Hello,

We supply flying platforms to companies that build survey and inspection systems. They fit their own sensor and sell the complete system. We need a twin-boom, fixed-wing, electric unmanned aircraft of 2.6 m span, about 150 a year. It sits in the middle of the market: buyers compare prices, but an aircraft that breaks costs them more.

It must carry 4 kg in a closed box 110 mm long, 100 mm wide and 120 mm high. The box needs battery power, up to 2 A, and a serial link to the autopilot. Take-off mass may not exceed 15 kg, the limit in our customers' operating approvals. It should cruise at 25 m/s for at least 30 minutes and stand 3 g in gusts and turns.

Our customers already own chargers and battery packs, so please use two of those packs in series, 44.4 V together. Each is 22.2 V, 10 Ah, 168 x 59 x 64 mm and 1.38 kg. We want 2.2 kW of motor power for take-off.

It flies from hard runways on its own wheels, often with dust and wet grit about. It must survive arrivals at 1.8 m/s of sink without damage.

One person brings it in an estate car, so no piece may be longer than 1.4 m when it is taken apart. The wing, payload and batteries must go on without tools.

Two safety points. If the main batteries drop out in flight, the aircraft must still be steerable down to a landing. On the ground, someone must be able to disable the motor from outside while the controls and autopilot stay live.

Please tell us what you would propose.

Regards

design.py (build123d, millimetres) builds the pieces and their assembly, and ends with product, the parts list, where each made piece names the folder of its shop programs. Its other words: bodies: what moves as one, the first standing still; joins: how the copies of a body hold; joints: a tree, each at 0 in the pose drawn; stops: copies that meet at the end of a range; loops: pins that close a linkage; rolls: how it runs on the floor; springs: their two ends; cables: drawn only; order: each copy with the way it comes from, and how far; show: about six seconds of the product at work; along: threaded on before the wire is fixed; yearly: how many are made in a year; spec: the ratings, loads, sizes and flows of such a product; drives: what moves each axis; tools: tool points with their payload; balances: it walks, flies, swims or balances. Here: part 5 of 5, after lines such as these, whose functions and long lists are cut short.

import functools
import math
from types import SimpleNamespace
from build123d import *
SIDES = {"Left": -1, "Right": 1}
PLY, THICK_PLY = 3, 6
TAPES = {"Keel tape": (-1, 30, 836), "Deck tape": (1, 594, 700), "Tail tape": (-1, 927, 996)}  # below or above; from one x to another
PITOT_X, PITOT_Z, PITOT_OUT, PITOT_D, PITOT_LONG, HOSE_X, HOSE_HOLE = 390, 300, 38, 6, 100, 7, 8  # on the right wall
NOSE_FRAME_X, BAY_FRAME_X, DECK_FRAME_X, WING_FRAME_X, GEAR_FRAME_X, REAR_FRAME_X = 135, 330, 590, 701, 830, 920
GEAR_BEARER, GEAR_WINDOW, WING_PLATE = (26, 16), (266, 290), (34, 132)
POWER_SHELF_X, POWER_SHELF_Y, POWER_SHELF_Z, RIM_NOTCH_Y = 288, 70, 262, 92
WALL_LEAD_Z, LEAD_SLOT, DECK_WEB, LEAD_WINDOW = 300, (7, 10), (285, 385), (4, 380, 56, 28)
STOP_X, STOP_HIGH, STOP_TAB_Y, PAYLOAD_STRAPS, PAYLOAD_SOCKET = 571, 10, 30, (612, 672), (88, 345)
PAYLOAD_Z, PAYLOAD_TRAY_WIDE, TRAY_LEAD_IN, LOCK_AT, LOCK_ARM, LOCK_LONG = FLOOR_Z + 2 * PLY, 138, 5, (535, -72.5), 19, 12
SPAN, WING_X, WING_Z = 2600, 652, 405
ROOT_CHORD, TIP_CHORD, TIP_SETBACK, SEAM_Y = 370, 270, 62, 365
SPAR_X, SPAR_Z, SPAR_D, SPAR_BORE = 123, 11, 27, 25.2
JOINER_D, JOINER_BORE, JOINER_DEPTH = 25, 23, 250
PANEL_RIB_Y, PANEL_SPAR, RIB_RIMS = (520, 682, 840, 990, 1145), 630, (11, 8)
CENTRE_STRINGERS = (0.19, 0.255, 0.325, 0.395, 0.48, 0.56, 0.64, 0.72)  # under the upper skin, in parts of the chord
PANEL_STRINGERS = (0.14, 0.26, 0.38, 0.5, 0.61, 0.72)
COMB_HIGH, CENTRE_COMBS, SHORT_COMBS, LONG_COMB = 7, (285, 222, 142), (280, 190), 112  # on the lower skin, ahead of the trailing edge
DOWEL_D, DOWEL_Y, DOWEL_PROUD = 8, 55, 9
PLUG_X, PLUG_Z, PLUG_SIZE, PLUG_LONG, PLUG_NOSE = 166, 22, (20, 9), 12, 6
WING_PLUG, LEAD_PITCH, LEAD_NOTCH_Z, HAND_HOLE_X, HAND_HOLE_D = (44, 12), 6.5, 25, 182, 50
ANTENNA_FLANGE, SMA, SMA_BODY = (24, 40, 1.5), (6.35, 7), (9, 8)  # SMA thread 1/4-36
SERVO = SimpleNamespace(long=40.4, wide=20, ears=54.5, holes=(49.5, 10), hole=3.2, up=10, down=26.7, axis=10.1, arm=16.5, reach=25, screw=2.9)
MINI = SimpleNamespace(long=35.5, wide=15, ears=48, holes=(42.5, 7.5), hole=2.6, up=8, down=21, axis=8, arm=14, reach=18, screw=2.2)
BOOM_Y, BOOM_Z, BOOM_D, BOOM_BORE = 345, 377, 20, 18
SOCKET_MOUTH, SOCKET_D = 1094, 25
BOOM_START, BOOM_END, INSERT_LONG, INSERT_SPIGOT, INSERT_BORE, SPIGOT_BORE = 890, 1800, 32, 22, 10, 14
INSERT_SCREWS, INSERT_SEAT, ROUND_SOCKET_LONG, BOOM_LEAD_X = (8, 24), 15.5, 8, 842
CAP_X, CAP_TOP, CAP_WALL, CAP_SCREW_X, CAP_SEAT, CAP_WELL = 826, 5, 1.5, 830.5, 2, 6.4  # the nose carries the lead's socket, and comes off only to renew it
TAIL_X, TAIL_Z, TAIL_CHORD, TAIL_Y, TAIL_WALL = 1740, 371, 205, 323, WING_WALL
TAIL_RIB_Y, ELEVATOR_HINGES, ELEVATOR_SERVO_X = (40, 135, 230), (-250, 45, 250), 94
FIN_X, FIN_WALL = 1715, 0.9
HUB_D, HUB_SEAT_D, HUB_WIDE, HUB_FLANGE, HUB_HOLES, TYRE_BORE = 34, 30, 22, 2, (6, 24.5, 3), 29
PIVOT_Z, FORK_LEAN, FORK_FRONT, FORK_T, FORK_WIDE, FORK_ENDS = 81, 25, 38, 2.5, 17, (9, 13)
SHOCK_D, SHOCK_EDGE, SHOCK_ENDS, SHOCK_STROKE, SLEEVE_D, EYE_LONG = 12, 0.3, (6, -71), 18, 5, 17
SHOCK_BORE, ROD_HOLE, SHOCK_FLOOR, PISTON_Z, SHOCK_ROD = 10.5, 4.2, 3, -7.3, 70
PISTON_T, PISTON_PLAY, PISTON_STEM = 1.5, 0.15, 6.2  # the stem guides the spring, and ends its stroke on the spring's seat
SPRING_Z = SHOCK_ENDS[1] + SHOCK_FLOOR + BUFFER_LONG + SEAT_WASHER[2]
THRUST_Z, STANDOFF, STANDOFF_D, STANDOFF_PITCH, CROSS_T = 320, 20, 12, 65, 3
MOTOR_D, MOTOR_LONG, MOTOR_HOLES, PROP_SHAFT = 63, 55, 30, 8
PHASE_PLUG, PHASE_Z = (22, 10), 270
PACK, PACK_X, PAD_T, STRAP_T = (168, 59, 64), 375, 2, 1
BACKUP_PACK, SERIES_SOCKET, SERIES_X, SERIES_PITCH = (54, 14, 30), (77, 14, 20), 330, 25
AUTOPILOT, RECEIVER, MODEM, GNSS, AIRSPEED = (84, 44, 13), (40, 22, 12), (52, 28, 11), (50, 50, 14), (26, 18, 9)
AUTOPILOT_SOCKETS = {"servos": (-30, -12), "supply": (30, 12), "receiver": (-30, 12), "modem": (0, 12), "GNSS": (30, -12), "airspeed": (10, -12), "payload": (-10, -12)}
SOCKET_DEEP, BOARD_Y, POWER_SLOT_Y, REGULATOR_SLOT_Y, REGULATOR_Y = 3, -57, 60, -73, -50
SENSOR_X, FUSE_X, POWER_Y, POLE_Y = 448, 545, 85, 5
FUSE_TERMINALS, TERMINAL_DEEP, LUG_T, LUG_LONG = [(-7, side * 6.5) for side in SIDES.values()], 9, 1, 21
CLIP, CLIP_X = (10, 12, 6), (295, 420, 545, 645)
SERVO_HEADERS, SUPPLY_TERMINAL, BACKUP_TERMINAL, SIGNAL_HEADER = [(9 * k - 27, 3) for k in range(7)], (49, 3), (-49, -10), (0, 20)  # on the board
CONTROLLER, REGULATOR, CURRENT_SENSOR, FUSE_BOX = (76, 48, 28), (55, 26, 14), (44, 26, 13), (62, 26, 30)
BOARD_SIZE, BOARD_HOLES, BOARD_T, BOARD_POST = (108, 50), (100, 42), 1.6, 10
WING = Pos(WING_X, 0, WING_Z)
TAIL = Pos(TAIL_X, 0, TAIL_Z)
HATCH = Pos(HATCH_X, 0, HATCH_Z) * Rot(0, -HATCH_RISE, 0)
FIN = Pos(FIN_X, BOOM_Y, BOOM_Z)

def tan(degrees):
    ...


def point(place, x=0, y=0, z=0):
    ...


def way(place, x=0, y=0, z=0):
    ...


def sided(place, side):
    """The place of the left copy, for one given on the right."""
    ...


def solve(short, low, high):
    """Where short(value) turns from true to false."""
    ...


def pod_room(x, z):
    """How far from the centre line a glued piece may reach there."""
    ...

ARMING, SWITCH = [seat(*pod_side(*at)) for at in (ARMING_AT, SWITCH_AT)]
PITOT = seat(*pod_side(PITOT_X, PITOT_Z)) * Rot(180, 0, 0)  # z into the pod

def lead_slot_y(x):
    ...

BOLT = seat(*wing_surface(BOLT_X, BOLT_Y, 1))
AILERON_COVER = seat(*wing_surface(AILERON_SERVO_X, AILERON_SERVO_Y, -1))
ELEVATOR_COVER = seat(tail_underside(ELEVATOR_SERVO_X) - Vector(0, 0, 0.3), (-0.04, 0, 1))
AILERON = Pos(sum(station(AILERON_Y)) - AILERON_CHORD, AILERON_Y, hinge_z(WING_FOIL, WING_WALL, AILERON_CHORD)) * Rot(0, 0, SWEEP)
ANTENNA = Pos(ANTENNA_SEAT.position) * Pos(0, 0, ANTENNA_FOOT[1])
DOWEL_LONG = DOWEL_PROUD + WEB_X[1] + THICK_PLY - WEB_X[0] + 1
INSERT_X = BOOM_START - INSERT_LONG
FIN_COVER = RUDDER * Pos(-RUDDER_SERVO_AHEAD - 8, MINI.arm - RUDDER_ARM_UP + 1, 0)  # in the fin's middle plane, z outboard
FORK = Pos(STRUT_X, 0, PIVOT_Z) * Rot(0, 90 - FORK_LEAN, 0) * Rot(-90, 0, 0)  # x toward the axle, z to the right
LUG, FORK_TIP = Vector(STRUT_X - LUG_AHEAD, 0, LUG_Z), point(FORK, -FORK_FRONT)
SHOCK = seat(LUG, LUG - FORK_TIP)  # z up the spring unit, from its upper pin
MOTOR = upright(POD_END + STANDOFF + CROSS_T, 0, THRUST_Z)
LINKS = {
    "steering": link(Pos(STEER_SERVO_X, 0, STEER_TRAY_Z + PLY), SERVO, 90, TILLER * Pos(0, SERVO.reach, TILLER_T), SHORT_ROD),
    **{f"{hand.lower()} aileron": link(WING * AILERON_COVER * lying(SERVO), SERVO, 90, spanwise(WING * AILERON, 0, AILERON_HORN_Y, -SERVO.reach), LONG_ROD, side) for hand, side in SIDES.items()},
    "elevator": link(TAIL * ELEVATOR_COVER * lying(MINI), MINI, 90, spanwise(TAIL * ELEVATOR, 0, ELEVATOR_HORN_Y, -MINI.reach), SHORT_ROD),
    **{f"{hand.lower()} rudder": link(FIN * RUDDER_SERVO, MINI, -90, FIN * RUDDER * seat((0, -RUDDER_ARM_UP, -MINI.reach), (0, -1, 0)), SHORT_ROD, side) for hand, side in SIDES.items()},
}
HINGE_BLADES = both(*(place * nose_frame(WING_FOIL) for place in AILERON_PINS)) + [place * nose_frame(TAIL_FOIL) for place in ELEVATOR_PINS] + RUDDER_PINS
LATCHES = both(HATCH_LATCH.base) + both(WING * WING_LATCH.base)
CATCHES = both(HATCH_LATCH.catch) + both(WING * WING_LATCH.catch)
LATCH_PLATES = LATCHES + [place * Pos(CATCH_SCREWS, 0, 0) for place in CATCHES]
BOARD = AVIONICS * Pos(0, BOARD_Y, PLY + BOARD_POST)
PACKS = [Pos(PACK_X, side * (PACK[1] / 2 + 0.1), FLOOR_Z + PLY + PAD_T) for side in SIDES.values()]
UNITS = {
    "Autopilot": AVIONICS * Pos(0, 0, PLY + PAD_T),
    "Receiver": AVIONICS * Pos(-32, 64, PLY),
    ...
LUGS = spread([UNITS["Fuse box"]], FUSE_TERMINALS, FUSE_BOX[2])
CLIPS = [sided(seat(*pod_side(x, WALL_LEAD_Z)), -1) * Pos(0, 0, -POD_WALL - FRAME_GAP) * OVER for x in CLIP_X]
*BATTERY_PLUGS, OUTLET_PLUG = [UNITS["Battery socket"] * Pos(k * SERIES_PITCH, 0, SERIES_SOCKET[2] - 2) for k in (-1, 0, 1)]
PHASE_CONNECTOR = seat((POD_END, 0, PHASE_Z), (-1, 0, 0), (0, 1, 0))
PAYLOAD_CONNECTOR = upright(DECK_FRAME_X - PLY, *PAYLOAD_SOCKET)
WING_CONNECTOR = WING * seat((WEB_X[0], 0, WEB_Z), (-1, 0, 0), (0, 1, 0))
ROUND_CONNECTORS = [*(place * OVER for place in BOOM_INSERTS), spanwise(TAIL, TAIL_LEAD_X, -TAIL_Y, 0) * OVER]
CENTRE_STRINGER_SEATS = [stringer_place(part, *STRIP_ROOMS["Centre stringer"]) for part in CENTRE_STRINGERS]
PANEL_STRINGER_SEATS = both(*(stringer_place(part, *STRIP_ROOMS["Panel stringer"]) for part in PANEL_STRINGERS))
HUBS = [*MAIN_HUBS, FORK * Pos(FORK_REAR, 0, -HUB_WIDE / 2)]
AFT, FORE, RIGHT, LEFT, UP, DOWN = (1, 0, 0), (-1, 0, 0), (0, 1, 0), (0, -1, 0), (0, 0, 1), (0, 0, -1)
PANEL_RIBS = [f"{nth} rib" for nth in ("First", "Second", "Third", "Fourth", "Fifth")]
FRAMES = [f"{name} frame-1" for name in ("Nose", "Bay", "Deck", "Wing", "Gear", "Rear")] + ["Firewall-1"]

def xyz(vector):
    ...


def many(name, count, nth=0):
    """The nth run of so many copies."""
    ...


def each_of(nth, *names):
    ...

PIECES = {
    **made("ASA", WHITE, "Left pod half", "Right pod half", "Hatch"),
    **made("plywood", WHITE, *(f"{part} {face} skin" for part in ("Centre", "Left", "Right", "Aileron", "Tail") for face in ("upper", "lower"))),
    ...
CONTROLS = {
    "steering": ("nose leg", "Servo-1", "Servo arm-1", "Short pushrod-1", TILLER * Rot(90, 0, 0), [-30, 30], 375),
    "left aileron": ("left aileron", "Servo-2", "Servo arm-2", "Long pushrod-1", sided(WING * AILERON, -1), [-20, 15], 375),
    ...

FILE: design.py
SURFACES = {  # the surface, its horn, and the numbers of its hinges
    "left aileron": ("Left aileron-1", "Aileron horn-1", (1, 2, 3)),
    "right aileron": ("Right aileron-1", "Aileron horn-2", (4, 5, 6)),
    "elevator": ("Elevator-1", "Tail horn-1", (7, 8, 9)),
    "left rudder": ("Left rudder-1", "Tail horn-2", (10, 11)),
    "right rudder": ("Right rudder-1", "Tail horn-3", (12, 13)),
}
WHEELS = {"left wheel": "Main tyre-1", "right wheel": "Main tyre-2", "nose wheel": "Nose tyre-1"}
FORK_SWING = solve(lambda a: (point(FORK * Rot(0, 0, -a), -FORK_FRONT) - LUG).length < (FORK_TIP - LUG).length + SHOCK_STROKE, 0, 60)


def hinge(name, on, at, axis, moves=None, **more):
    return {"name": name, "type": "hinge", "on": on, "moves": moves or name, "at": xyz(at), "axis": xyz(axis), **more}


BODIES = {
    "airframe": ["Left pod half-1"],  # with the hatch, wing, panels and tail, which come off for loading and transport
    "nose leg": ["Strut-1", "Tiller-1", "Set screw-1", "Collar-1", "Thrust sleeve-1", *many("Collar pin", 2)],
    "nose fork": [
        *(copy for k in (0, 1) for copy in each_of(k, "Fork arm", "Fork sleeve", "Fork screw", "Fork nut")),
        "Nose axle-1", "Axle nut-3", "Bearing spacer-3", *many("Thin spacer", 2, 1), *many("Inner ring", 2, 2),
    ],
    "shock tube": ["Shock tube-1", "Spring-1", "Spring seat-1", "Buffer-1"],
    "shock rod": ["Shock eye-1", "Shock rod-1", "Piston-1"],
    "propeller": ["Motor bell-1", "Propeller-1", "Spinner nut-1"],
    **{name: [f"Hub-{k + 1}", tyre, *many("Outer ring", 2, k)] for k, (name, tyre) in enumerate(WHEELS.items())},
    **{name: [surface, horn, f"Horn nut-{k + 1}", *(f"Hinge blade-{n}" for n in hinges)] for k, (name, (surface, horn, hinges)) in enumerate(SURFACES.items())},
}
AILERON_SKINS = {f"{hand.lower()} aileron": each_of(k, "Aileron lower skin", "Aileron upper skin") for k, hand in enumerate(SIDES)}
for name, skins in AILERON_SKINS.items():
    BODIES[name] += skins
JOINTS = [hinge("propeller", "airframe", MOTOR.position, AFT)]
LOOPS = [{"between": ["shock rod", "nose fork"], "at": xyz(FORK_TIP), "axis": RIGHT}]
DRIVES = [{"joint": "propeller", "by": ["Motor stator-1", "Motor bell-1"], "rated": 2.3, "peak": 3.3, "speed": 8300 * 6}]  # at 44.4 V
for k, (name, (body, case, arm, rod, frame_of_hinge, travel, speed)) in enumerate(CONTROLS.items()):
    near, far = LINKS[name].balls
    BODIES[body] += [f"Link ball-{2 * k + 2}", f"Link screw-{k + 1}"]
    BODIES[f"{name} servo"] = [arm, f"Link ball-{2 * k + 1}", f"Arm screw-{k + 1}"]
    BODIES[f"{name} pushrod"] = [rod, *many("Link socket", 2, k), *many("Jam nut", 2, k)]
    JOINTS += [
        hinge(name, "airframe", frame_of_hinge.position, way(frame_of_hinge, y=1), body, range=travel),
        hinge(f"{name} servo", "airframe", LINKS[name].case.position, way(LINKS[name].case, z=1)),  # it can turn 180 degrees; here the link bounds it
        {**hinge(f"{name} pushrod", f"{name} servo", near, way(LINKS[name].case, z=1)), "type": "ball"},
    ]
    LOOPS.append({"between": [f"{name} pushrod", body], "at": xyz(far), "axis": xyz(way(LINKS[name].seats[1], z=1)), "type": "ball"})
    # A servo's drive is listed at what its pushrod moves, one to one
    DRIVES.append({"joint": name, "by": [case, arm], "rated": 0.7, "peak": 2, "speed": speed})
JOINTS += [
    hinge("nose fork", "nose leg", FORK.position, LEFT, range=[0, round(FORK_SWING, 1)]),
    hinge("shock tube", "nose leg", LUG, RIGHT),
    {**hinge("shock rod", "shock tube", LUG, way(SHOCK, z=-1), range=[0, SHOCK_STROKE]), "type": "slide"},
    *(hinge(name, "nose fork" if name == "nose wheel" else "airframe", point(hub, z=HUB_WIDE / 2), RIGHT) for name, hub in zip(WHEELS, HUBS)),
]


def join(how, these, *those):
    """Each of these to each of those."""
    return [[a, b, how] for a in ([these] if isinstance(these, str) else these) for b in those]


def join_pairs(how, these, those):
    return [[a, b, how] for a, b in zip(these, those)]


POD_HALVES, CENTRE_SKINS, TAIL_SKINS = ["Left pod half-1", "Right pod half-1"], ["Centre lower skin-1", "Centre upper skin-1"], ["Tail lower skin-1", "Tail upper skin-1"]
CENTRE_RIBS, TAIL_RIBS = many("Dowel rib", 2) + many("Centre rib", 4), many("Tail rib", 2 * len(TAIL_RIB_Y))
TEE_NUTS = {
    "Firewall-1": many("Firewall nut", 8),
    **{f"Gear bearer-{k + 1}": [f"Gear nut-{k + 1}", f"Gear nut-{k + 3}"] for k in (0, 1)},
    "Bay floor-1": ["Tray nut-1"],
    "Wing plate-1": many("Wing plate nut", 2),
    "Tail root rib-1": ["Tail nut-1"],
    "Tail root rib-2": ["Tail nut-2"],
}
JOINS = [
    *join("glue", *POD_HALVES),
    *join("glue", POD_HALVES, *FRAMES, "Floor bearer-1", "Nose deck-1", "Scoop-1", *(f"{name}-1" for name in TAPES)),
    *join("glue", "Keel tape-1", *FRAMES[:5], "Floor bearer-1"),
    *join_pairs("glue", 2 * POD_HALVES, many("Hatch sill", 2) + many("Latch pad", 2)),
    *join("glue", many("Hatch sill", 2), *FRAMES[:6]),
    *join("glue", "Bay floor-1", *FRAMES[:4], "Floor bearer-1", "Steering post-1", "Lock pad-1", *many("Tray rail", 2)),
    *join("glue", "Payload tray-1", "Payload stop-1"),
    *join("glue", "Nose deck-1", "Nose frame-1"),
    *join("glue", "Power shelf-1", *FRAMES[1:3], "Right pod half-1"),
    *join("glue", "Steering tray-1", "Nose frame-1", "Steering post-1"),
    *join("glue", "Avionics tray-1", *FRAMES[3:5]),
    *join("glue", ["Power tray-1", "Gear plate-1", *many("Gear bearer", 2)], *FRAMES[4:6]),
    *join("glue", "Gear plate-1", *many("Gear bearer", 2)),
    *join("glue", many("Cheek", 2), *FRAMES[5:], "Wing plate-1"),
    *join_pairs("glue", ["Shelf-1", "Payload socket-1"], ["Wing frame-1", "Deck frame-1"]),
    *join("glue", "Firewall-1", "Phase socket-1"),
    *join("glue", "Avionics tray-1", "Autopilot pad-1", "Receiver-1", "Modem-1", "Backup pack-1", "Airspeed sensor-1"),
    *join("glue", "Power tray-1", "Speed controller-1", "Regulator-1"),
    *join("glue", "Power shelf-1", "Battery socket-1", "Current sensor-1", "Fuse box-1"),
    *join("glue", "Left pod half-1", *many("Cable clip", len(CLIPS))),
    *join_pairs("glue", ["Autopilot-1", "GNSS receiver-1", "Battery pad-1"], ["Autopilot pad-1", "Shelf-1", "Bay floor-1"]),
    *join("tie", many("Battery strap", 2), *many("Battery pack", 2)),
    *join("tie", "Rear battery strap-1", "Bay floor-1"),
    *join("tie", many("Payload strap", 2), "Payload tray-1"),
    *join("tie", many("Controller strap", 2), "Speed controller-1"),
    *(entry for wood, nuts in TEE_NUTS.items() for entry in join("press", nuts, wood)),  # their prongs bite into the wood and aren't drawn
    *join_pairs("glue", ["Wing socket-1", "Wing plug-1"], ["Wing frame-1", "Wing web-1"]),
    *join_pairs("glue", many("Round socket", 3), [*many("Socket cap", 2), "Left fin inner half-1"]),
    *join_pairs("glue", many("Round plug", 3), [*many("Boom insert", 2), "Tail root rib-1"]),
    *join("glue", "Hatch-1", "Hatch frame-1", "Hatch keel-1", *many("Latch pad", 2, 2)),
    *join("glue", "Hatch frame-1", "Hatch keel-1", *many("Hatch pin", 2)),
    *join("glue", *CENTRE_SKINS),
    *join("glue", [*CENTRE_SKINS, "Centre spar-1", *many("Centre stringer", len(CENTRE_STRINGERS))], *CENTRE_RIBS, *many("Centre root rib", 2)),
    *join("glue", many("Centre comb", len(CENTRE_COMBS)), "Centre lower skin-1", *CENTRE_RIBS),
    *join("glue", CENTRE_SKINS, "Centre rear spar-1", *many("Centre nose strip", 2), "Centre trailing strip-1", *many("Bolt block", 2)),
    *join("glue", many("Wing web", 2), *many("Dowel rib", 2), *many("Wing dowel", 2)),
    *join("glue", "Centre upper skin-1", *many("Centre stringer", len(CENTRE_STRINGERS)), *many("Latch pad", 2, 1)),
    *join("glue", "Antenna foot-1", "Centre upper skin-1", "Antenna jack-1"),
    *join("glue", "Centre lower skin-1", *many("Boom socket", 2)),
    *join("glue", "Pitot mast-1", "Pitot tube-1", "Right pod half-1"),

    *join("glue", [*TAIL_SKINS, "Tail spar-1"], *TAIL_RIBS, *many("Tail root rib", 2)),
    *join("glue", "Tail rear spar-1", *TAIL_SKINS, *many("Hinge fork", 3, 2)),
    *join("glue", "Tail nose strip-1", *TAIL_SKINS, *TAIL_RIBS),
    *join("glue", "Elevator servo frame-1", "Tail lower skin-1", *TAIL_RIBS[::len(TAIL_RIB_Y)]),
    *(entry for surface, horn, hinges in SURFACES.values() for entry in join("glue", surface, horn, *(f"Hinge blade-{n}" for n in hinges))),
    *(entry for k, tyre in enumerate(WHEELS.values()) for entry in join("press", f"Hub-{k + 1}", tyre, *many("Outer ring", 2, k))),
    *join_pairs("press", many("Nose block", 2), many("Bush", 2)),
    *join_pairs("press", many("Boom socket", 2), many("Cap insert", 2)),  # set hot
    *join_pairs("clamp", many("Safety pin", 2), many("Wing latch lever", 2)),
    *join("press", "Collar-1", *many("Collar pin", 2)),
    # The power plugs hold by their sprung pins and are pulled by hand
    *join_pairs("press", ["Arming plug-1", "Phase plug-1"], ["Arming socket-1", "Phase socket-1"]),
    *join("press", [*many("Battery plug", 2), "Outlet plug-1"], "Battery socket-1"),
]
for k, hand in enumerate(SIDES):
    skins, fin = [f"{hand} lower skin-1", f"{hand} upper skin-1"], [f"{hand} fin inner half-1", f"{hand} fin outer half-1"]
    panel_ribs = each_of(k, *PANEL_RIBS)
    JOINS += [
        *join("glue", f"Boom socket-{k + 1}", f"Centre rib-{2 * k + 2}", f"Centre root rib-{k + 1}"),
        *join("glue", f"Centre nose strip-{k + 1}", *many("Centre rib", 2, k)),
        *join_pairs("glue", each_of(k, "Root socket", "Joiner", "Boom insert", "Tail pin"), each_of(k, "Centre root rib", "Panel spar", "Boom", "Tail root rib")),
        *join("glue", *skins),
        *join("glue", [*skins, f"Panel spar-{k + 1}"], f"Panel root rib-{k + 1}", *panel_ribs[:4]),
        *join("glue", skins, f"{hand} rear spar-1", f"{hand} tip cap-1", *each_of(k, "Fifth rib", "Tip rib", "Trailing rib", "Panel nose strip", "Panel trailing strip")),
        *join("glue", many("Panel stringer", len(PANEL_STRINGERS), k), skins[1], *panel_ribs),
        *join("glue", many("Short comb", len(SHORT_COMBS), k), skins[0], *panel_ribs[:2]),
        *join("glue", f"Long comb-{k + 1}", skins[0], *panel_ribs),
        *join_pairs("glue", skins, [f"Aileron servo frame-{k + 1}", f"Latch pad-{k + 7}"]),
        *join("glue", f"Panel root rib-{k + 1}", *each_of(k, "Root pin", "Root plug")),
        *join("glue", f"{hand} rear spar-1", *many("Hinge fork", 3, k)),
        *join("glue", f"{hand} aileron-1", *AILERON_SKINS[f"{hand.lower()} aileron"]),
        *join("glue", *fin),
        *join("glue", fin, f"Boom-{k + 1}", f"Hinge fork-{2 * k + 10}", f"Hinge fork-{2 * k + 11}"),
    ]


def put(copies, side=None, travel=30, first=None):
    """A step of the order; first is a short move out of the seat, before the long one."""
    step = {"put": [copies] if isinstance(copies, str) else list(copies)}
    if first is not None:
        return {**step, "path": [xyz(first), xyz(Vector(side) * travel)]}
    return step if side is None else {**step, "from": xyz(side), "travel": travel}


def one_by_one(copies, side, travel=30):
    return [put(copy, side, travel) for copy in copies]


def built(name, steps, *way_in, **more):
    """A group that is built aside and then put in."""
    return [{"group": name, "steps": steps}, {**put(f"@{name}", *way_in), **more}]


def normal(place, sign=1):
    return way(place, z=sign)


def latch_screws(plate):
    return put(many("Latch screw", 2, plate), normal(LATCH_PLATES[plate]), 15)


def pad_steps(plate):
    return [put(f"Latch pad-{plate + 1}", normal(LATCH_PLATES[plate], -1), 15)]


def catch_steps(k):
    return [put(f"Catch-{k + 1}", normal(CATCHES[k]), 15), latch_screws(k + 4)]


def latch_steps(k):
    # A catch is drawn up against the shut bail in its clearance holes before its screws are tightened
    kind = "Latch" if k < 2 else "Wing latch"
    return [put(each_of(k % 2, f"{kind} base", f"{kind} lever", f"{kind} bail"), normal(LATCHES[k]), 25, way(LATCHES[k], 1.9)), latch_screws(k)]


def link_steps(name):
    k, (near, far) = list(LINKS).index(name), LINKS[name].seats
    along = normal(LINKS[name].rod)
    ends = [put(each_of(2 * k + end, *names), along * (2 * end - 1), 18) for names in (["Jam nut"], ["Link socket", "Link ball"]) for end in (0, 1)]
    screws = [put(screw, normal(place), 16) for screw, place in zip(each_of(k, "Arm screw", "Link screw"), (near, far))]
    return [*built(f"{name} link", [put(CONTROLS[name][3]), *ends], normal(near), 12), *screws, *([put(f"Horn nut-{k}", normal(far, -1), 8)] if k else [])]


def surface_steps(name, side, horn_side):
    surface, horn, hinges = SURFACES[name]
    pins = [put(each_of(n - 1, "Hinge blade", "Hinge fork"), way(HINGE_BLADES[n - 1], -1), 16) for n in hinges]
    skins = [put(copy, toward, 10) for copy, toward in zip(AILERON_SKINS.get(name, ()), (DOWN, UP))]
    return [*built(f"hinged {name}", [put(surface), *skins, *pins], side, 25), put(horn, horn_side, 20)]


def servo_steps(name, cover, place, screws, k):
    steps = [put(cover), put(CONTROLS[name][1:3], normal(place), 45), put(screws, normal(LINKS[name].case), 12)]
    return [*built(f"{name} servo on its cover", steps, normal(place, -1), 30), put(many("Cover screw", 4, k), normal(place, -1), 10), *link_steps(name)]


def wheel_steps(k):
    out = normal(HUBS[k])
    bearing = lambda end: put(each_of(2 * k + end, "Outer ring", "Inner ring"), out * (2 * end - 1), 10)
    return [put(f"Hub-{k + 1}"), bearing(0), put(f"Bearing spacer-{k + 1}", out, 20), bearing(1), put(list(WHEELS.values())[k], out, 30)]


def stringer_steps(name, seats, which):
    return [put(f"{name}-{n + 1}", normal(seats[n]), 15) for n in which]


def panel_steps(k, hand, side):
    out, cover = Vector(0, side, 0), sided(WING * AILERON_COVER, side)
    return [
        put(f"Panel spar-{k + 1}"),
        *one_by_one(each_of(k, *PANEL_RIBS[:4]), out, PANEL_SPAR),
        *one_by_one(each_of(k, "Panel root rib", "Root pin", "Root plug"), -out, 20),
        put(f"Joiner-{k + 1}", -out, JOINER_DEPTH + 10),
        put([*many("Short comb", len(SHORT_COMBS), k), f"Long comb-{k + 1}"], DOWN),  # they set the ribs' stations, and the flat bench their turn
        put(f"Fifth rib-{k + 1}", UP, 50),
        put(f"{hand} rear spar-1", AFT),
        *built(f"{hand} lower shell", [put(f"{hand} lower skin-1"), put(f"Aileron servo frame-{k + 1}", UP)], DOWN, 60),
        put(each_of(k, "Tip rib", "Trailing rib", "Panel trailing strip"), UP, 50),
        put(f"Panel nose strip-{k + 1}", UP, 50),
        *stringer_steps("Panel stringer", PANEL_STRINGER_SEATS, range(k * len(PANEL_STRINGERS), (k + 1) * len(PANEL_STRINGERS))),
        *built(f"{hand} upper shell", [put(f"{hand} upper skin-1"), *pad_steps(k + 6)], UP, 70),
        put(f"{hand} tip cap-1", out),
        *catch_steps(k + 2),
        *surface_steps(f"{hand.lower()} aileron", way(sided(WING * AILERON, side), 1), DOWN),
        *servo_steps(f"{hand.lower()} aileron", f"{hand} servo cover-1", cover, many("Aileron servo screw", 4, k), k),
    ]


def fin_steps(k, hand, side):
    out, name = Vector(0, side, 0), f"{hand.lower()} rudder"
    return [
        put(f"{hand} fin inner half-1"),
        *([put("Round socket-3", RIGHT)] if side < 0 else []),
        *surface_steps(name, out, -out),
        put(f"{hand} fin outer half-1", out),
        *servo_steps(name, f"{hand} fin cover-1", sided(FIN * FIN_COVER, side), many("Mini servo screw", 4, k + 1), k + 3),
    ]


HANDS = [(k, hand, side) for k, (hand, side) in enumerate(SIDES.items())]
FUSE_STEPS = [put("Fuse box-1"), put(many("Ring lug", 2), UP), put(many("Terminal screw", 2), UP)]  # wired to the power module on the bench
ELECTRIC_STEPS = [  # into the closed pod, the way they are changed: through the wing's saddle and the hatch
    put(["Autopilot pad-1", "Receiver-1", "Modem-1", "Backup pack-1", "Airspeed sensor-1", "Servo board-1", "Speed controller-1", "Regulator-1"], UP, 220),
    put(["Autopilot-1", *many("Board screw", 4)], UP, 140),
    *built("fuse box", FUSE_STEPS, path=[[0, -POWER_Y, 5], [SENSOR_X - FUSE_X, 0, 0], [0, 0, 200]]),
    put(["Battery socket-1", "Current sensor-1"], UP, 200, (0, -POWER_Y, 5)),
    put("Outlet plug-1", UP, 200),
    {"put": many("Controller strap", 2), "in_place": "threaded"},
]
FLOOR_STEPS = [
    put("Bay floor-1"),
    put("Deck frame-1", AFT, WING_FRAME_X - DECK_FRAME_X + 10),
    put("Bay frame-1", FORE, BAY_FRAME_X - NOSE_FRAME_X + 10),
    put(["Floor bearer-1", "Tray nut-1"], DOWN),
    put([*many("Tray rail", 2), "Lock pad-1"], UP),
    {"put": ["Power shelf-1"], "path": [[0, -60, 0], [-10, 0, 0], [0, 0, 120]]},
    put("Payload socket-1", FORE),
]
TRAY_STEPS = [put("Payload tray-1"), put("Payload stop-1", UP), {"put": many("Payload strap", 2), "in_place": "threaded"}]
NOSE_FRAME_STEPS = [
    put("Nose frame-1"),
    *(step for k, side in enumerate((DOWN, UP)) for step in built(f"nose block {k + 1}", [put(f"Nose block-{k + 1}"), put(f"Bush-{k + 1}", side)], FORE)),
    put(many("Block washer", 4), AFT),
    put(many("Block screw", 4), AFT),  # tightened with a bar through both bushes
    put("Nose deck-1", FORE, 40),
]
SHOCK_STEPS_IN = [put("Shock tube-1"), *one_by_one(["Buffer-1", "Spring seat-1", "Spring-1", "Piston-1", "Shock rod-1"], normal(SHOCK), 85), put("Shock eye-1", normal(SHOCK, -1))]
NOSE_LEG_STEPS = [
    put("Strut-1"),
    *one_by_one(["Collar-1", "Thrust sleeve-1"], UP, 135),
    put("Collar pin-1", LEFT),
    *built("spring unit", SHOCK_STEPS_IN, FORE),
    put(["Collar pin-2", *many("Fork sleeve", 2)], LEFT),
    put("Fork arm-1", LEFT),
    put([*many("Fork screw", 2), "Nose axle-1"], LEFT, 45),
    put("Thin spacer-4", RIGHT, 45),
    *built("nose wheel", wheel_steps(2), RIGHT, 45),
    put("Thin spacer-3", RIGHT),
    put("Fork arm-2", RIGHT),
    put([*many("Fork nut", 2), "Axle nut-3"], RIGHT),
]
CENTRE_WING_STEPS = [
    put("Centre spar-1"),
    put("Dowel rib-1", LEFT, SEAM_Y),
    put(many("Wing web", 2), RIGHT),
    put([*many("Wing dowel", 2), "Wing plug-1"], FORE, DOWEL_LONG + 5),
    *one_by_one([*many("Centre rib", 2), "Centre root rib-1", "Root socket-1"], LEFT, SEAM_Y),
    *one_by_one(["Dowel rib-2", *many("Centre rib", 2, 1), "Centre root rib-2", "Root socket-2"], RIGHT, SEAM_Y),
    put(many("Centre comb", len(CENTRE_COMBS)), DOWN),
    put("Centre rear spar-1", AFT, 70),
    put(many("Centre nose strip", 2), FORE),
    put("Centre lower skin-1", DOWN, 60),
    *(step for k in (0, 1) for step in (
        *built(f"boom socket {k + 1}", [put(f"Boom socket-{k + 1}"), put(f"Cap insert-{k + 1}", DOWN)], DOWN, 40),
        *built(f"socket cap {k + 1}", [put(f"Socket cap-{k + 1}"), put(f"Round socket-{k + 1}", UP)], DOWN, 25, (-CAP_WALL - 0.5, 0, 0)),
    )),
    put(many("Cap screw", 2), DOWN, 25),
    put("Centre trailing strip-1", UP, 60),
    put(many("Bolt block", 2), normal(BOLT), 50),
    *stringer_steps("Centre stringer", CENTRE_STRINGER_SEATS, range(len(CENTRE_STRINGERS))),
    *built("centre upper shell", [put("Centre upper skin-1"), *pad_steps(2), *pad_steps(3), put("Antenna foot-1", DOWN), put("Antenna jack-1", UP)], UP, 70),
]
TAIL_STEPS = [
    put("Tail spar-1"),
    *one_by_one([*many("Tail rib", len(TAIL_RIB_Y)), "Tail root rib-1", "Tail pin-1", "Round plug-3"], LEFT, TAIL_Y),
    *one_by_one([*many("Tail rib", len(TAIL_RIB_Y), 1), "Tail root rib-2", "Tail pin-2"], RIGHT, TAIL_Y),
    put("Tail nut-1", RIGHT, 10),
    put("Tail nut-2", LEFT, 10),
    put("Tail rear spar-1", AFT),
    put("Tail nose strip-1", FORE),
    *built("tail lower shell", [put("Tail lower skin-1"), put("Elevator servo frame-1", UP)], DOWN),
    put("Tail upper skin-1", UP),
    *surface_steps("elevator", AFT, DOWN),
    *servo_steps("elevator", "Elevator servo cover-1", TAIL * ELEVATOR_COVER, many("Mini servo screw", 4), 2),
    *(step for k, hand, side in HANDS for step in (*built(f"{hand} fin", fin_steps(k, hand, side), (0, side, 0)), put(f"Thumb screw-{k + 1}", (0, side, 0), 50))),
]
RIGHT_SHELL_STEPS = [
    put("Right pod half-1"),
    *pad_steps(1),
    put("Arming socket-1", normal(ARMING, -1)),
    put(["Backup switch-1", "Switch slider-1"], normal(SWITCH, -1)),
    *(put(many("Panel screw", 2, k), normal(place)) for k, place in enumerate((ARMING, SWITCH))),
]
HATCH_STEPS = [
    put("Hatch-1"),
    *pad_steps(4),
    *pad_steps(5),
    *built("hatch frame", [put("Hatch frame-1"), put("Hatch keel-1", normal(HATCH)), put(many("Hatch pin", 2), normal(HATCH, -1))], normal(HATCH, -1), 70),
    *catch_steps(0),
    *catch_steps(1),
]
ORDER = [
    put("Gear frame-1"),
    *built("avionics tray", [put("Avionics tray-1"), put(many("Board post", 4), UP), put(many("Post screw", 4), DOWN)], FORE),
    put("Wing frame-1", FORE),
    put(["Shelf-1", "Wing socket-1"], FORE),
    put("GNSS receiver-1", UP),
    put("Power tray-1", AFT),
    *built("gear plate", [put("Gear plate-1"), put(many("Gear bearer", 2), UP), put(many("Gear nut", 4), UP)], AFT),
    put("Rear frame-1", AFT),
    put(many("Cheek", 2), AFT),
    *built("firewall", [put("Firewall-1"), put(many("Firewall nut", 8), FORE), put("Phase socket-1", FORE)], AFT),
    put("Wing plate-1", RIGHT, 140),
    put(many("Wing plate nut", 2), normal(BOLT, -1), 10),
    *built("floor", FLOOR_STEPS, FORE),
    *built("nose frame", NOSE_FRAME_STEPS, FORE),
    put("Keel tape-1", DOWN),
    *built("nose leg", NOSE_LEG_STEPS, DOWN, 110),
    put("Tiller-1", UP, 15),
    put("Set screw-1", AFT, 10),
    put("Steering post-1", UP),
    *built("steering tray", [put("Steering tray-1"), put(["Servo-1", "Servo arm-1"], UP), put(many("Steering servo screw", 4), UP), put(many("Steering servo nut", 4), DOWN)], UP, 100, (7, 0, 0)),
    *link_steps("steering"),
    *(put(f"Hatch sill-{k + 1}", (0, side, 0)) for k, hand, side in HANDS),
    *built("left shell", [put("Left pod half-1"), *pad_steps(0), put("Deck tape-1", DOWN, 10), put("Tail tape-1", UP, 10), put(many("Cable clip", len(CLIPS)), RIGHT)], LEFT, 130),
    *built("right shell", RIGHT_SHELL_STEPS, RIGHT, 130),
    *built("pitot", [put("Pitot mast-1"), put("Pitot tube-1", way(PITOT, -1))], normal(PITOT, -1)),
    *ELECTRIC_STEPS,
    put(["Scoop-1", "Main bow-1"], DOWN, 40),
    put(many("Gear screw", 4), DOWN, 40),
    *(step for k, hand, side in HANDS for step in (
        *built(f"{hand} wheel", [*wheel_steps(k), put(f"Thin spacer-{k + 1}", (0, side, 0)), put(f"Main axle-{k + 1}", (0, side, 0), 60), put(f"Axle spacer-{k + 1}", (0, -side, 0))], (0, side, 0)),
        put(f"Axle nut-{k + 1}", (0, -side, 0)),
    )),
    put(many("Motor standoff", 4), AFT),
    *built("motor", [put(["Motor stator-1", "Motor bell-1"]), put("Motor cross-1", FORE), put(many("Motor screw", 4), FORE)], AFT),
    put(many("Standoff screw", 4), AFT, 40),
    put("Phase plug-1", AFT, 10),
    put("Cowl-1", AFT, 120),
    put(many("Cowl screw", 4), AFT, 80),
    *built("centre wing", CENTRE_WING_STEPS, UP, 80, (DOWEL_PROUD + 2, 0, 0)),
    *(step for k in (0, 1) for step in built(f"wing bolt {k + 1}", [put(f"Wing stud-{k + 1}"), *one_by_one(each_of(k, "Bolt collar", "Ball knob"), normal(BOLT))], normal(BOLT), 50)),
    *(step for k, hand, side in HANDS for step in built(f"{hand} boom", [put(f"Boom-{k + 1}"), *one_by_one(each_of(k, "Boom insert", "Round plug"), FORE)], AFT, SOCKET_MOUTH - INSERT_X + 10)),
    put(many("Boom screw", 4), DOWN, 15),
    # The fins are bonded onto the booms while these are screwed into the wing, which is the jig that clocks them
    *built("tail", TAIL_STEPS, AFT, BOOM_END - FIN_X + 10),
    put("Antenna-1", UP, 15),
    *(step for k, hand, side in HANDS for step in (*built(f"{hand} panel", panel_steps(k, hand, side), (0, side, 0), JOINER_DEPTH + 10), *latch_steps(k + 2))),
    *(put(f"Safety pin-{k + 1}", way(place, y=1), 25) for k, place in enumerate(LATCHES[2:])),
    {"put": ["Battery pad-1"], "path": [[0, 0, 15], [-60, 0, 0], [0, 0, 235]]},
    *built("payload tray", TRAY_STEPS, UP, 220, (-150, 0, 0)),
    put("Tray screw-1", UP, 20),
    *one_by_one(many("Battery pack", 2), UP, 250),
    {"put": [*many("Battery strap", 2), "Rear battery strap-1"], "in_place": "threaded"},  # once: they stay in the floor when the packs come out
    put(many("Battery plug", 2), UP, 250),
    *built("hatch", HATCH_STEPS, (0.85, 0, 0.5), 200, turn={"at": xyz(point(HATCH, -26, 0, 30)), "axis": LEFT, "angle": 10}),
    *latch_steps(0),
    *latch_steps(1),
    *one_by_one(["Propeller-1", "Spinner nut-1"], AFT, 40),
    put("Arming plug-1", normal(ARMING)),
]


def cable(diameter, finish, *turns):
    """A cable through its turning points, bent round each at 3.3 diameters."""
    turns = [Vector(p) for p in turns]
    ways = [(b - a).normalized() for a, b in zip(turns, turns[1:])]
    through = [(turns[0], ways[0])]
    for p, before, after in zip(turns[1:], ways, ways[1:]):
        back = max(3.3 * diameter * tan(before.get_angle(after) / 2), diameter)
        through += [(p - before * back, before), (p + after * back, after)]
    return {"d": diameter, "finish": finish, "through": [["airframe", xyz(p), xyz(d)] for p, d in (*through, (turns[-1], ways[-1]))]}


def ribbon(diameter, colours, *turns):
    """Cores side by side, along the same turning points."""
    turns = [Vector(p) for p in turns]
    ways = [(b - a).normalized() for a, b in zip(turns, turns[1:])]
    aside = [ways[0].cross(Vector(UP if abs(ways[0].X) > 0.9 else AFT)).normalized() * diameter]
    for before, after in zip(ways, ways[1:] + ways[-1:]):
        aside.append(aside[-1] - before * (aside[-1].dot(before + after) / before.dot(before + after)))
    return [cable(diameter, colour, *(p + step * (k - (len(colours) - 1) / 2) for p, step in zip(turns, aside))) for k, colour in enumerate(colours)]


def servo_lead(*turns):
    return ribbon(1.3, ("brown plastic", "red plastic", "orange plastic"), *turns)


def rising(p, z):
    return [p, Vector(p.X, p.Y, z)]


def from_board(spot, z):
    return rising(point(BOARD, *spot, BOARD_T), z)


def from_autopilot(socket, z):
    return rising(point(UNITS["Autopilot"], *AUTOPILOT_SOCKETS[socket], AUTOPILOT[2] - SOCKET_DEEP), z)


def into(place, x, y, z, toward):
    """The last two points of a lead that ends at x, y, z of a unit."""
    return [point(place, x, y, z) + way(place, *toward), point(place, x, y, z)]


def into_servo(name, long=20):
    servo = SERVO if CONTROLS[name][1].startswith("Servo") else MINI
    return into(LINKS[name].case, servo.axis, 0, 4 - servo.down, (long, 0, 0))


def to_wing_socket(start, y):
    """Forward through the wing frame's window, and up into the back of its socket."""
    z, end = start[-1].Z, point(WING_CONNECTOR, y, 0, PLUG_LONG)
    return [*start, (WING_FRAME_X + 36, y, z), (WING_FRAME_X + 14, y, LINTEL_Z), (end.X - 14, y, LINTEL_Z), end - Vector(14, 0, 0), end]


def over_spar(y, x, z):
    """From the back of the wing's plug, over the spar and down to x, z."""
    start, top = point(WING_CONNECTOR, y, 0, -PLUG_LONG), WING_Z + LEAD_NOTCH_Z + 3
    return [start, start + Vector(8, 0, 0), (start.X + 24, y, top), (WING_X + SPAR_X + 14, y, top), (x - 12, y, z), (x, y, z)]


def into_boom(y, z, side, aside=0):
    boom_y = side * (BOOM_Y + aside)
    return [*over_spar(y, BOOM_LEAD_X, z), (BOOM_LEAD_X, boom_y, z), (BOOM_LEAD_X, boom_y, BOOM_Z), (INSERT_X - ROUND_SOCKET_LONG, boom_y, BOOM_Z)]


def to_rudder(name, side):
    before, end = into_servo(name, 26)
    boom = [(x, side * BOOM_Y, BOOM_Z + 1.2) for x in (INSERT_X + PLUG_LONG, BOOM_END + 8)]
    return [*boom, (BOOM_END + 25, end.Y, BOOM_Z + 7), before - normal(LINKS[name].case) * 19, before, end]


def on_pack(side, pole):
    """A pack's own lead, up over the packs and down to its plug."""
    start, end = point(PACKS[side > 0], -PACK[0] / 2, pole * POLE_Y, PACK[2] - 10), point(BATTERY_PLUGS[side > 0], pole * POLE_Y, 0, 14)
    top = start.Z + 40 - 5 * side
    return [start, *rising(start - Vector(26 - 6 * pole, 0, 0), top), *rising(end, top)[::-1]]


def to_sensor(pole):
    """The power module's lead, in a loop that lets its plug be pulled."""
    start, end = point(OUTLET_PLUG, pole * POLE_Y, 0, 14), point(SENSOR, -CURRENT_SENSOR[0] / 2, pole * POLE_Y, CURRENT_SENSOR[2] / 2)
    top = start.Z + 27 - 4 * pole
    return [*rising(start, top), *rising(end - Vector(27 + 3 * pole, 0, 0), top)[::-1], end]


def to_lug(pole):
    return [*into(SENSOR, CURRENT_SENSOR[0] / 2, pole * POLE_Y, CURRENT_SENSOR[2] / 2, (11, 0, 0))[::-1], *into(LUGS[pole > 0], -LUG_LONG, 0, 3.2, (-11, 0, 0))]


def from_fuses(y, z):
    """Out of the fuse box's rear, aft beside the payload, and through the wing frame."""
    return [(FUSE_X + FUSE_BOX[0] / 2, y, z), (640, y, z), (680, y - 10, z), (725, y - 10, z)]


def along_left_wall():
    """From the wing frame forward, through the clips and the frames' slots."""
    spots = [point(place, z=CLIP[2] / 2) for place in CLIPS] + [Vector(x, -lead_slot_y(x), WALL_LEAD_Z) for x in (BAY_FRAME_X, DECK_FRAME_X)]
    return [p + Vector(dx, 0, 0) for p in sorted(spots, key=lambda p: -p.X) for dx in (8, -8)]


def wire_antenna(x, *along):
    """From the receiver to the pod's wall, and taped along it through points (x, z)."""
    start = point(UNITS["Receiver"], x, RECEIVER[1] / 2, RECEIVER[2] / 2)
    return cable(1.2, "grey plastic", start, *((start.X + dx, pod_room(start.X + dx, start.Z + dz) - 1.5, start.Z + dz) for dx, dz in ((0, 0), *along)))


RED, DARK = "red rubber", "black rubber"
SENSOR, ESC, BEC, ARMED, SWITCHED = [UNITS[name] for name in ("Current sensor", "Speed controller", "Regulator", "Arming socket", "Backup switch")]
SILL_Z, LINTEL_Z, ROOT_LEAD = GEAR_WINDOW[0] + 5, LEAD_WINDOW[1] + 7, point(WING, PLUG_X, 0, PLUG_Z)
WING_POLES = {name: (k - 2.5) * LEAD_PITCH for k, name in enumerate(("left aileron", "elevator", "left rudder", "telemetry", "right rudder", "right aileron"))}
# Rail 44.4 V (50.4 V charged), 50 A, in 10 AWG: two packs, each on its plug > series socket > outlet plug > power module > ring lugs > 70 A fuse > arming plug > speed controller > phase plug > motor
# Rail 7.4 V, 10 A (20 A peak): 5 A fuse > regulator > servo board: cut-off at 8.5 V > ideal diode > one fused header and one lead for each of the six servos, and for the controller's opto-coupler
# Backup 6.6 V: backup pack > switch > 10 A fuse and diode on the servo board > the servos and the autopilot's second input. It carries the controls for a glide
# if the packs drop out, or the regulator fails open, shorted or high. It is charged through the switch's socket, and the autopilot reads its voltage before it arms
# Rail 5.2 V, 3 A: power module > autopilot > receiver, modem, GNSS receiver and airspeed sensor, each on its own lead
# Payload: 3 A fuse > payload socket, which also has a serial lead from the autopilot
# Signals: autopilot > ribbon > servo board > servos and speed controller. The servos have their own potentiometers; there are no brakes
# The power module's six cores are plus twice, current, voltage and minus twice: by them the autopilot warns of a low battery and turns home
# Each servo's lead has three cores: minus, plus and pulse. Wing, panels, booms and tailplane plug in as they are slid home
# The modem's coaxial lead passes the wing's plug to the mast; the receiver's two wire antennas lie on the pod's wall, square to each other
# The small plugs at the board, at the units, in the backup pack's lead and behind the servo covers, and the slack beside them, aren't drawn
# Stop: pulling the arming plug cuts the motor and leaves servos and autopilot live; with the packs unplugged, the backup switch turns all off
CABLES = [
    *(cable(5, finish, *on_pack(side, pole)) for side in SIDES.values() for pole, finish in ((-1, DARK), (1, RED))),
    *(cable(5, finish, *lead(pole)) for lead in (to_sensor, to_lug) for pole, finish in ((-1, DARK), (1, RED))),
    cable(5, RED, *rising(point(ARMED, POLE_Y, 0, -36), POWER_SHELF_Z + PLY + FUSE_BOX[2])[::-1], point(ARMED, POLE_Y, 0, -18)),  # up from the fuse box
    cable(5, RED, *into(ARMED, -POLE_Y, 0, -18, (0, 0, -28))[::-1], (610, 68, 318), (640, 75, 321), (836, 75, 321), *into(ESC, 2, CONTROLLER[1] / 2, 14, (0, 51, 0))),  # aft beside the payload
    cable(5, DARK, *from_fuses(77, SILL_Z), (790, 52, SILL_Z), (868, 52, SILL_Z), (896, POWER_SLOT_Y, SILL_Z), *into(ESC, 18, CONTROLLER[1] / 2, 14, (0, POWER_SLOT_Y - CONTROLLER[1] / 2, 0))),
    *(cable(4, DARK, *into(ESC, CONTROLLER[0] / 2, y, 18, (20, 0, 0))[::-1], *into(PHASE_CONNECTOR, y, 0, PLUG_LONG, (0, 0, 18))) for y in (-6, 0, 6)),
    *(cable(4, DARK, point(PHASE_CONNECTOR, y, 0, -PLUG_LONG), *into(MOTOR, y, 0.5 - MOTOR_D / 2, 3.5, (0, PHASE_Z - THRUST_Z + MOTOR_D / 2 - 0.5, 0))) for y in (-6, 0, 6)),
    *ribbon(1.6, (RED, DARK), *from_fuses(77, SILL_Z + 6), (805, -60, SILL_Z + 6), (850, -60, SILL_Z + 6), (895, REGULATOR_SLOT_Y, SILL_Z + 6), *into(BEC, 17, -REGULATOR[1] / 2, 7, (0, -10, 0))),
    *ribbon(1.6, (RED, DARK), from_fuses(85, SILL_Z + 8)[0], (625, 85, SILL_Z + 8), *into(PAYLOAD_CONNECTOR, 5, 0, PLUG_LONG, (0, 0, 26))),
    cable(2, "grey plastic", *from_autopilot("payload", 341), (722, 78, 341), (680, 78, 341), *into(PAYLOAD_CONNECTOR, -5, 0, PLUG_LONG, (0, 0, 40))),
    *ribbon(2.2, (RED, DARK), *from_board(SUPPLY_TERMINAL, 340), (850, -79, 340), *into(BEC, -15, -REGULATOR[1] / 2, 6, (0, -16, 0))),
    *ribbon(1.6, (RED, DARK), *into(UNITS["Backup pack"], 9, BACKUP_PACK[1] / 2, 26, (0, 12, 0))[::-1], *into(SWITCHED, 6, 0, -18, (0, 0, -12))),
    *ribbon(1.6, (RED, DARK), *from_board(BACKUP_TERMINAL, 335), (750, -10, 335), (750, 55, 335), *into(SWITCHED, -6, 0, -18, (0, 0, -16))),
    *ribbon(1, (RED, RED, "yellow plastic", "white plastic", DARK, DARK), *rising(point(SENSOR, 0, -8, CURRENT_SENSOR[2]), 286), *((x, 66, z) for x, z in ((490, 286), (640, 286), (690, 346), (720, 346))), *from_autopilot("supply", 346)[::-1]),
    cable(1.8, "brown plastic", *over_spar(WING_POLES["telemetry"], 856, 420), *rising(point(WING * ANTENNA, z=-SMA_BODY[1]), 420)[::-1]),
    cable(1.8, "brown plastic", *to_wing_socket(rising(point(UNITS["Modem"], 18, 0, MODEM[2]), 377), WING_POLES["telemetry"])),
    wire_antenna(-12, (0, 15), (0, 30), (0, 45)),
    wire_antenna(12, (15, 0), (30, 0), (45, 0)),
    cable(2, "grey plastic", *from_autopilot("servos", 330), *from_board(SIGNAL_HEADER, 330)[::-1]),
    *servo_lead(*from_autopilot("receiver", 330), *into(UNITS["Receiver"], 0, 0, RECEIVER[2], (0, 0, 15))),
    cable(2, DARK, *from_autopilot("modem", 340), *into(UNITS["Modem"], -10, 0, MODEM[2], (0, 0, 26))),
    cable(2.6, DARK, *from_autopilot("GNSS", 352), (750, 26, 352), (720, 26, LINTEL_Z), (663, 26, LINTEL_Z), *into(UNITS["GNSS receiver"], -10, GNSS[1] / 2, 7, (0, 18, 0))),
    cable(2, DARK, *from_autopilot("airspeed", 325), (750, 20, 325), *into(UNITS["Airspeed sensor"], 10, 0, AIRSPEED[2], (0, 0, 13))),
    *ribbon(3, ("clear", "clear"), *(point(PITOT, x, 0, z) for x, z in ((-6, -PITOT_OUT), (HOSE_X, -PITOT_OUT), (HOSE_X, 12))),
            *((DECK_FRAME_X + x, lead_slot_y(DECK_FRAME_X), WALL_LEAD_Z) for x in (-30, 30)), (680, 80, 328), (715, 80, 328), *into(UNITS["Airspeed sensor"], -6, 0, AIRSPEED[2], (0, 0, 16))),
    *servo_lead(*from_board(SERVO_HEADERS[0], 330), (730, -78, 330), (690, -78, 330), *along_left_wall(), *into_servo("steering", 36)),
    *servo_lead(*from_board(SERVO_HEADERS[6], 328), (818, -40, 328), *into(ESC, -CONTROLLER[0] / 2, -14, 17, (-20, 0, 0))),
    *(core for k, name in enumerate(name for name in WING_POLES if name in LINKS) for core in servo_lead(*to_wing_socket(from_board(SERVO_HEADERS[k + 1], 352 + 5 * k), WING_POLES[name]))),
    *servo_lead(*into_boom(WING_POLES["elevator"], 420, -1, -2)),
    *servo_lead(*into_boom(WING_POLES["left rudder"], 424, -1, 2)),
    *servo_lead(*into_boom(WING_POLES["right rudder"], 424, 1)),
    *servo_lead(*((x, -BOOM_Y, BOOM_Z - 1.2) for x in (INSERT_X + PLUG_LONG, BOOM_END + 4)), *into(ROUND_CONNECTORS[2], 0, 0, ROUND_SOCKET_LONG, (0, 0, 12))),
    *servo_lead(*into(ROUND_CONNECTORS[2], 0, 0, -PLUG_LONG, (0, 0, -210))[::-1], point(TAIL, 120, -50), *into_servo("elevator", 18)),
]
for hand, side in SIDES.items():
    name, root = f"{hand.lower()} aileron", lambda y: ROOT_LEAD + Vector(0, side * y, 0)
    CABLES += [
        *servo_lead(*over_spar(WING_POLES[name], ROOT_LEAD.X, ROOT_LEAD.Z), root(SEAM_Y - PLUG_LONG)),
        *servo_lead(root(SEAM_Y + PLUG_LONG), root(SEAM_Y + 40), (840, side * 500, 421), (840, side * 845, 419), (874, side * 865, 415), *into_servo(name)),
        *servo_lead(*to_rudder(f"{hand.lower()} rudder", side)),
    ]

product = {
    "name": "Twin-boom fixed-wing UAV",
    "yearly": 150,
    "pieces": PIECES,
    "bodies": BODIES,
    "joins": JOINS,
    "joints": JOINTS,
    "loops": LOOPS,
    "drives": DRIVES,
    "stops": [{"joint": "shock rod", "at": 0, "between": ["Shock eye-1", "Shock tube-1"]}, {"joint": "shock rod", "at": SHOCK_STROKE, "between": ["Piston-1", "Spring seat-1"]}],
    "springs": [{"copy": "Spring-1", "from": ["shock tube", xyz(point(SHOCK, z=SPRING_Z))], "to": ["shock rod", xyz(point(SHOCK, z=PISTON_Z - PISTON_T))]}],
    "rolls": {"along": FORE, "wheels": [list(wheel) for wheel in WHEELS.items()]},
    "balances": True,  # it flies; it stands on its three wheels with the packs in, and settles back on its fin tips without them
    "tools": [{"on": "Payload tray-1", "at": [(STOP_X + THICK_PLY + WING_FRAME_X) / 2, 0, PAYLOAD_Z + PLY], "payload_kg": 4}],
    "cables": CABLES,
    "order": ORDER,
    "show": [
        {"move": {"left aileron": -20, "right aileron": 15, "elevator": -20}, "seconds": 0.7},
        {"move": {"left aileron": 15, "right aileron": -20, "elevator": 20}, "seconds": 0.9},
        {"move": {"left aileron": 0, "right aileron": 0, "elevator": 0, "left rudder": 25, "right rudder": 25, "steering": 30, "propeller": 180}, "seconds": 0.8},
        {"move": {"left rudder": -25, "right rudder": -25, "steering": -30, "propeller": 720}, "seconds": 0.9},
        {"move": {"left rudder": 0, "right rudder": 0, "steering": 0, "propeller": 1440}, "seconds": 0.7},
        {"move": {"roll": 600, "propeller": 4320, "elevator": -15}, "seconds": 2, "steady": True},
    ],
    "spec": {"size": [2050, SPAN, None], "grams": 10800, "volts": 44.4, "watts": 2200},
}
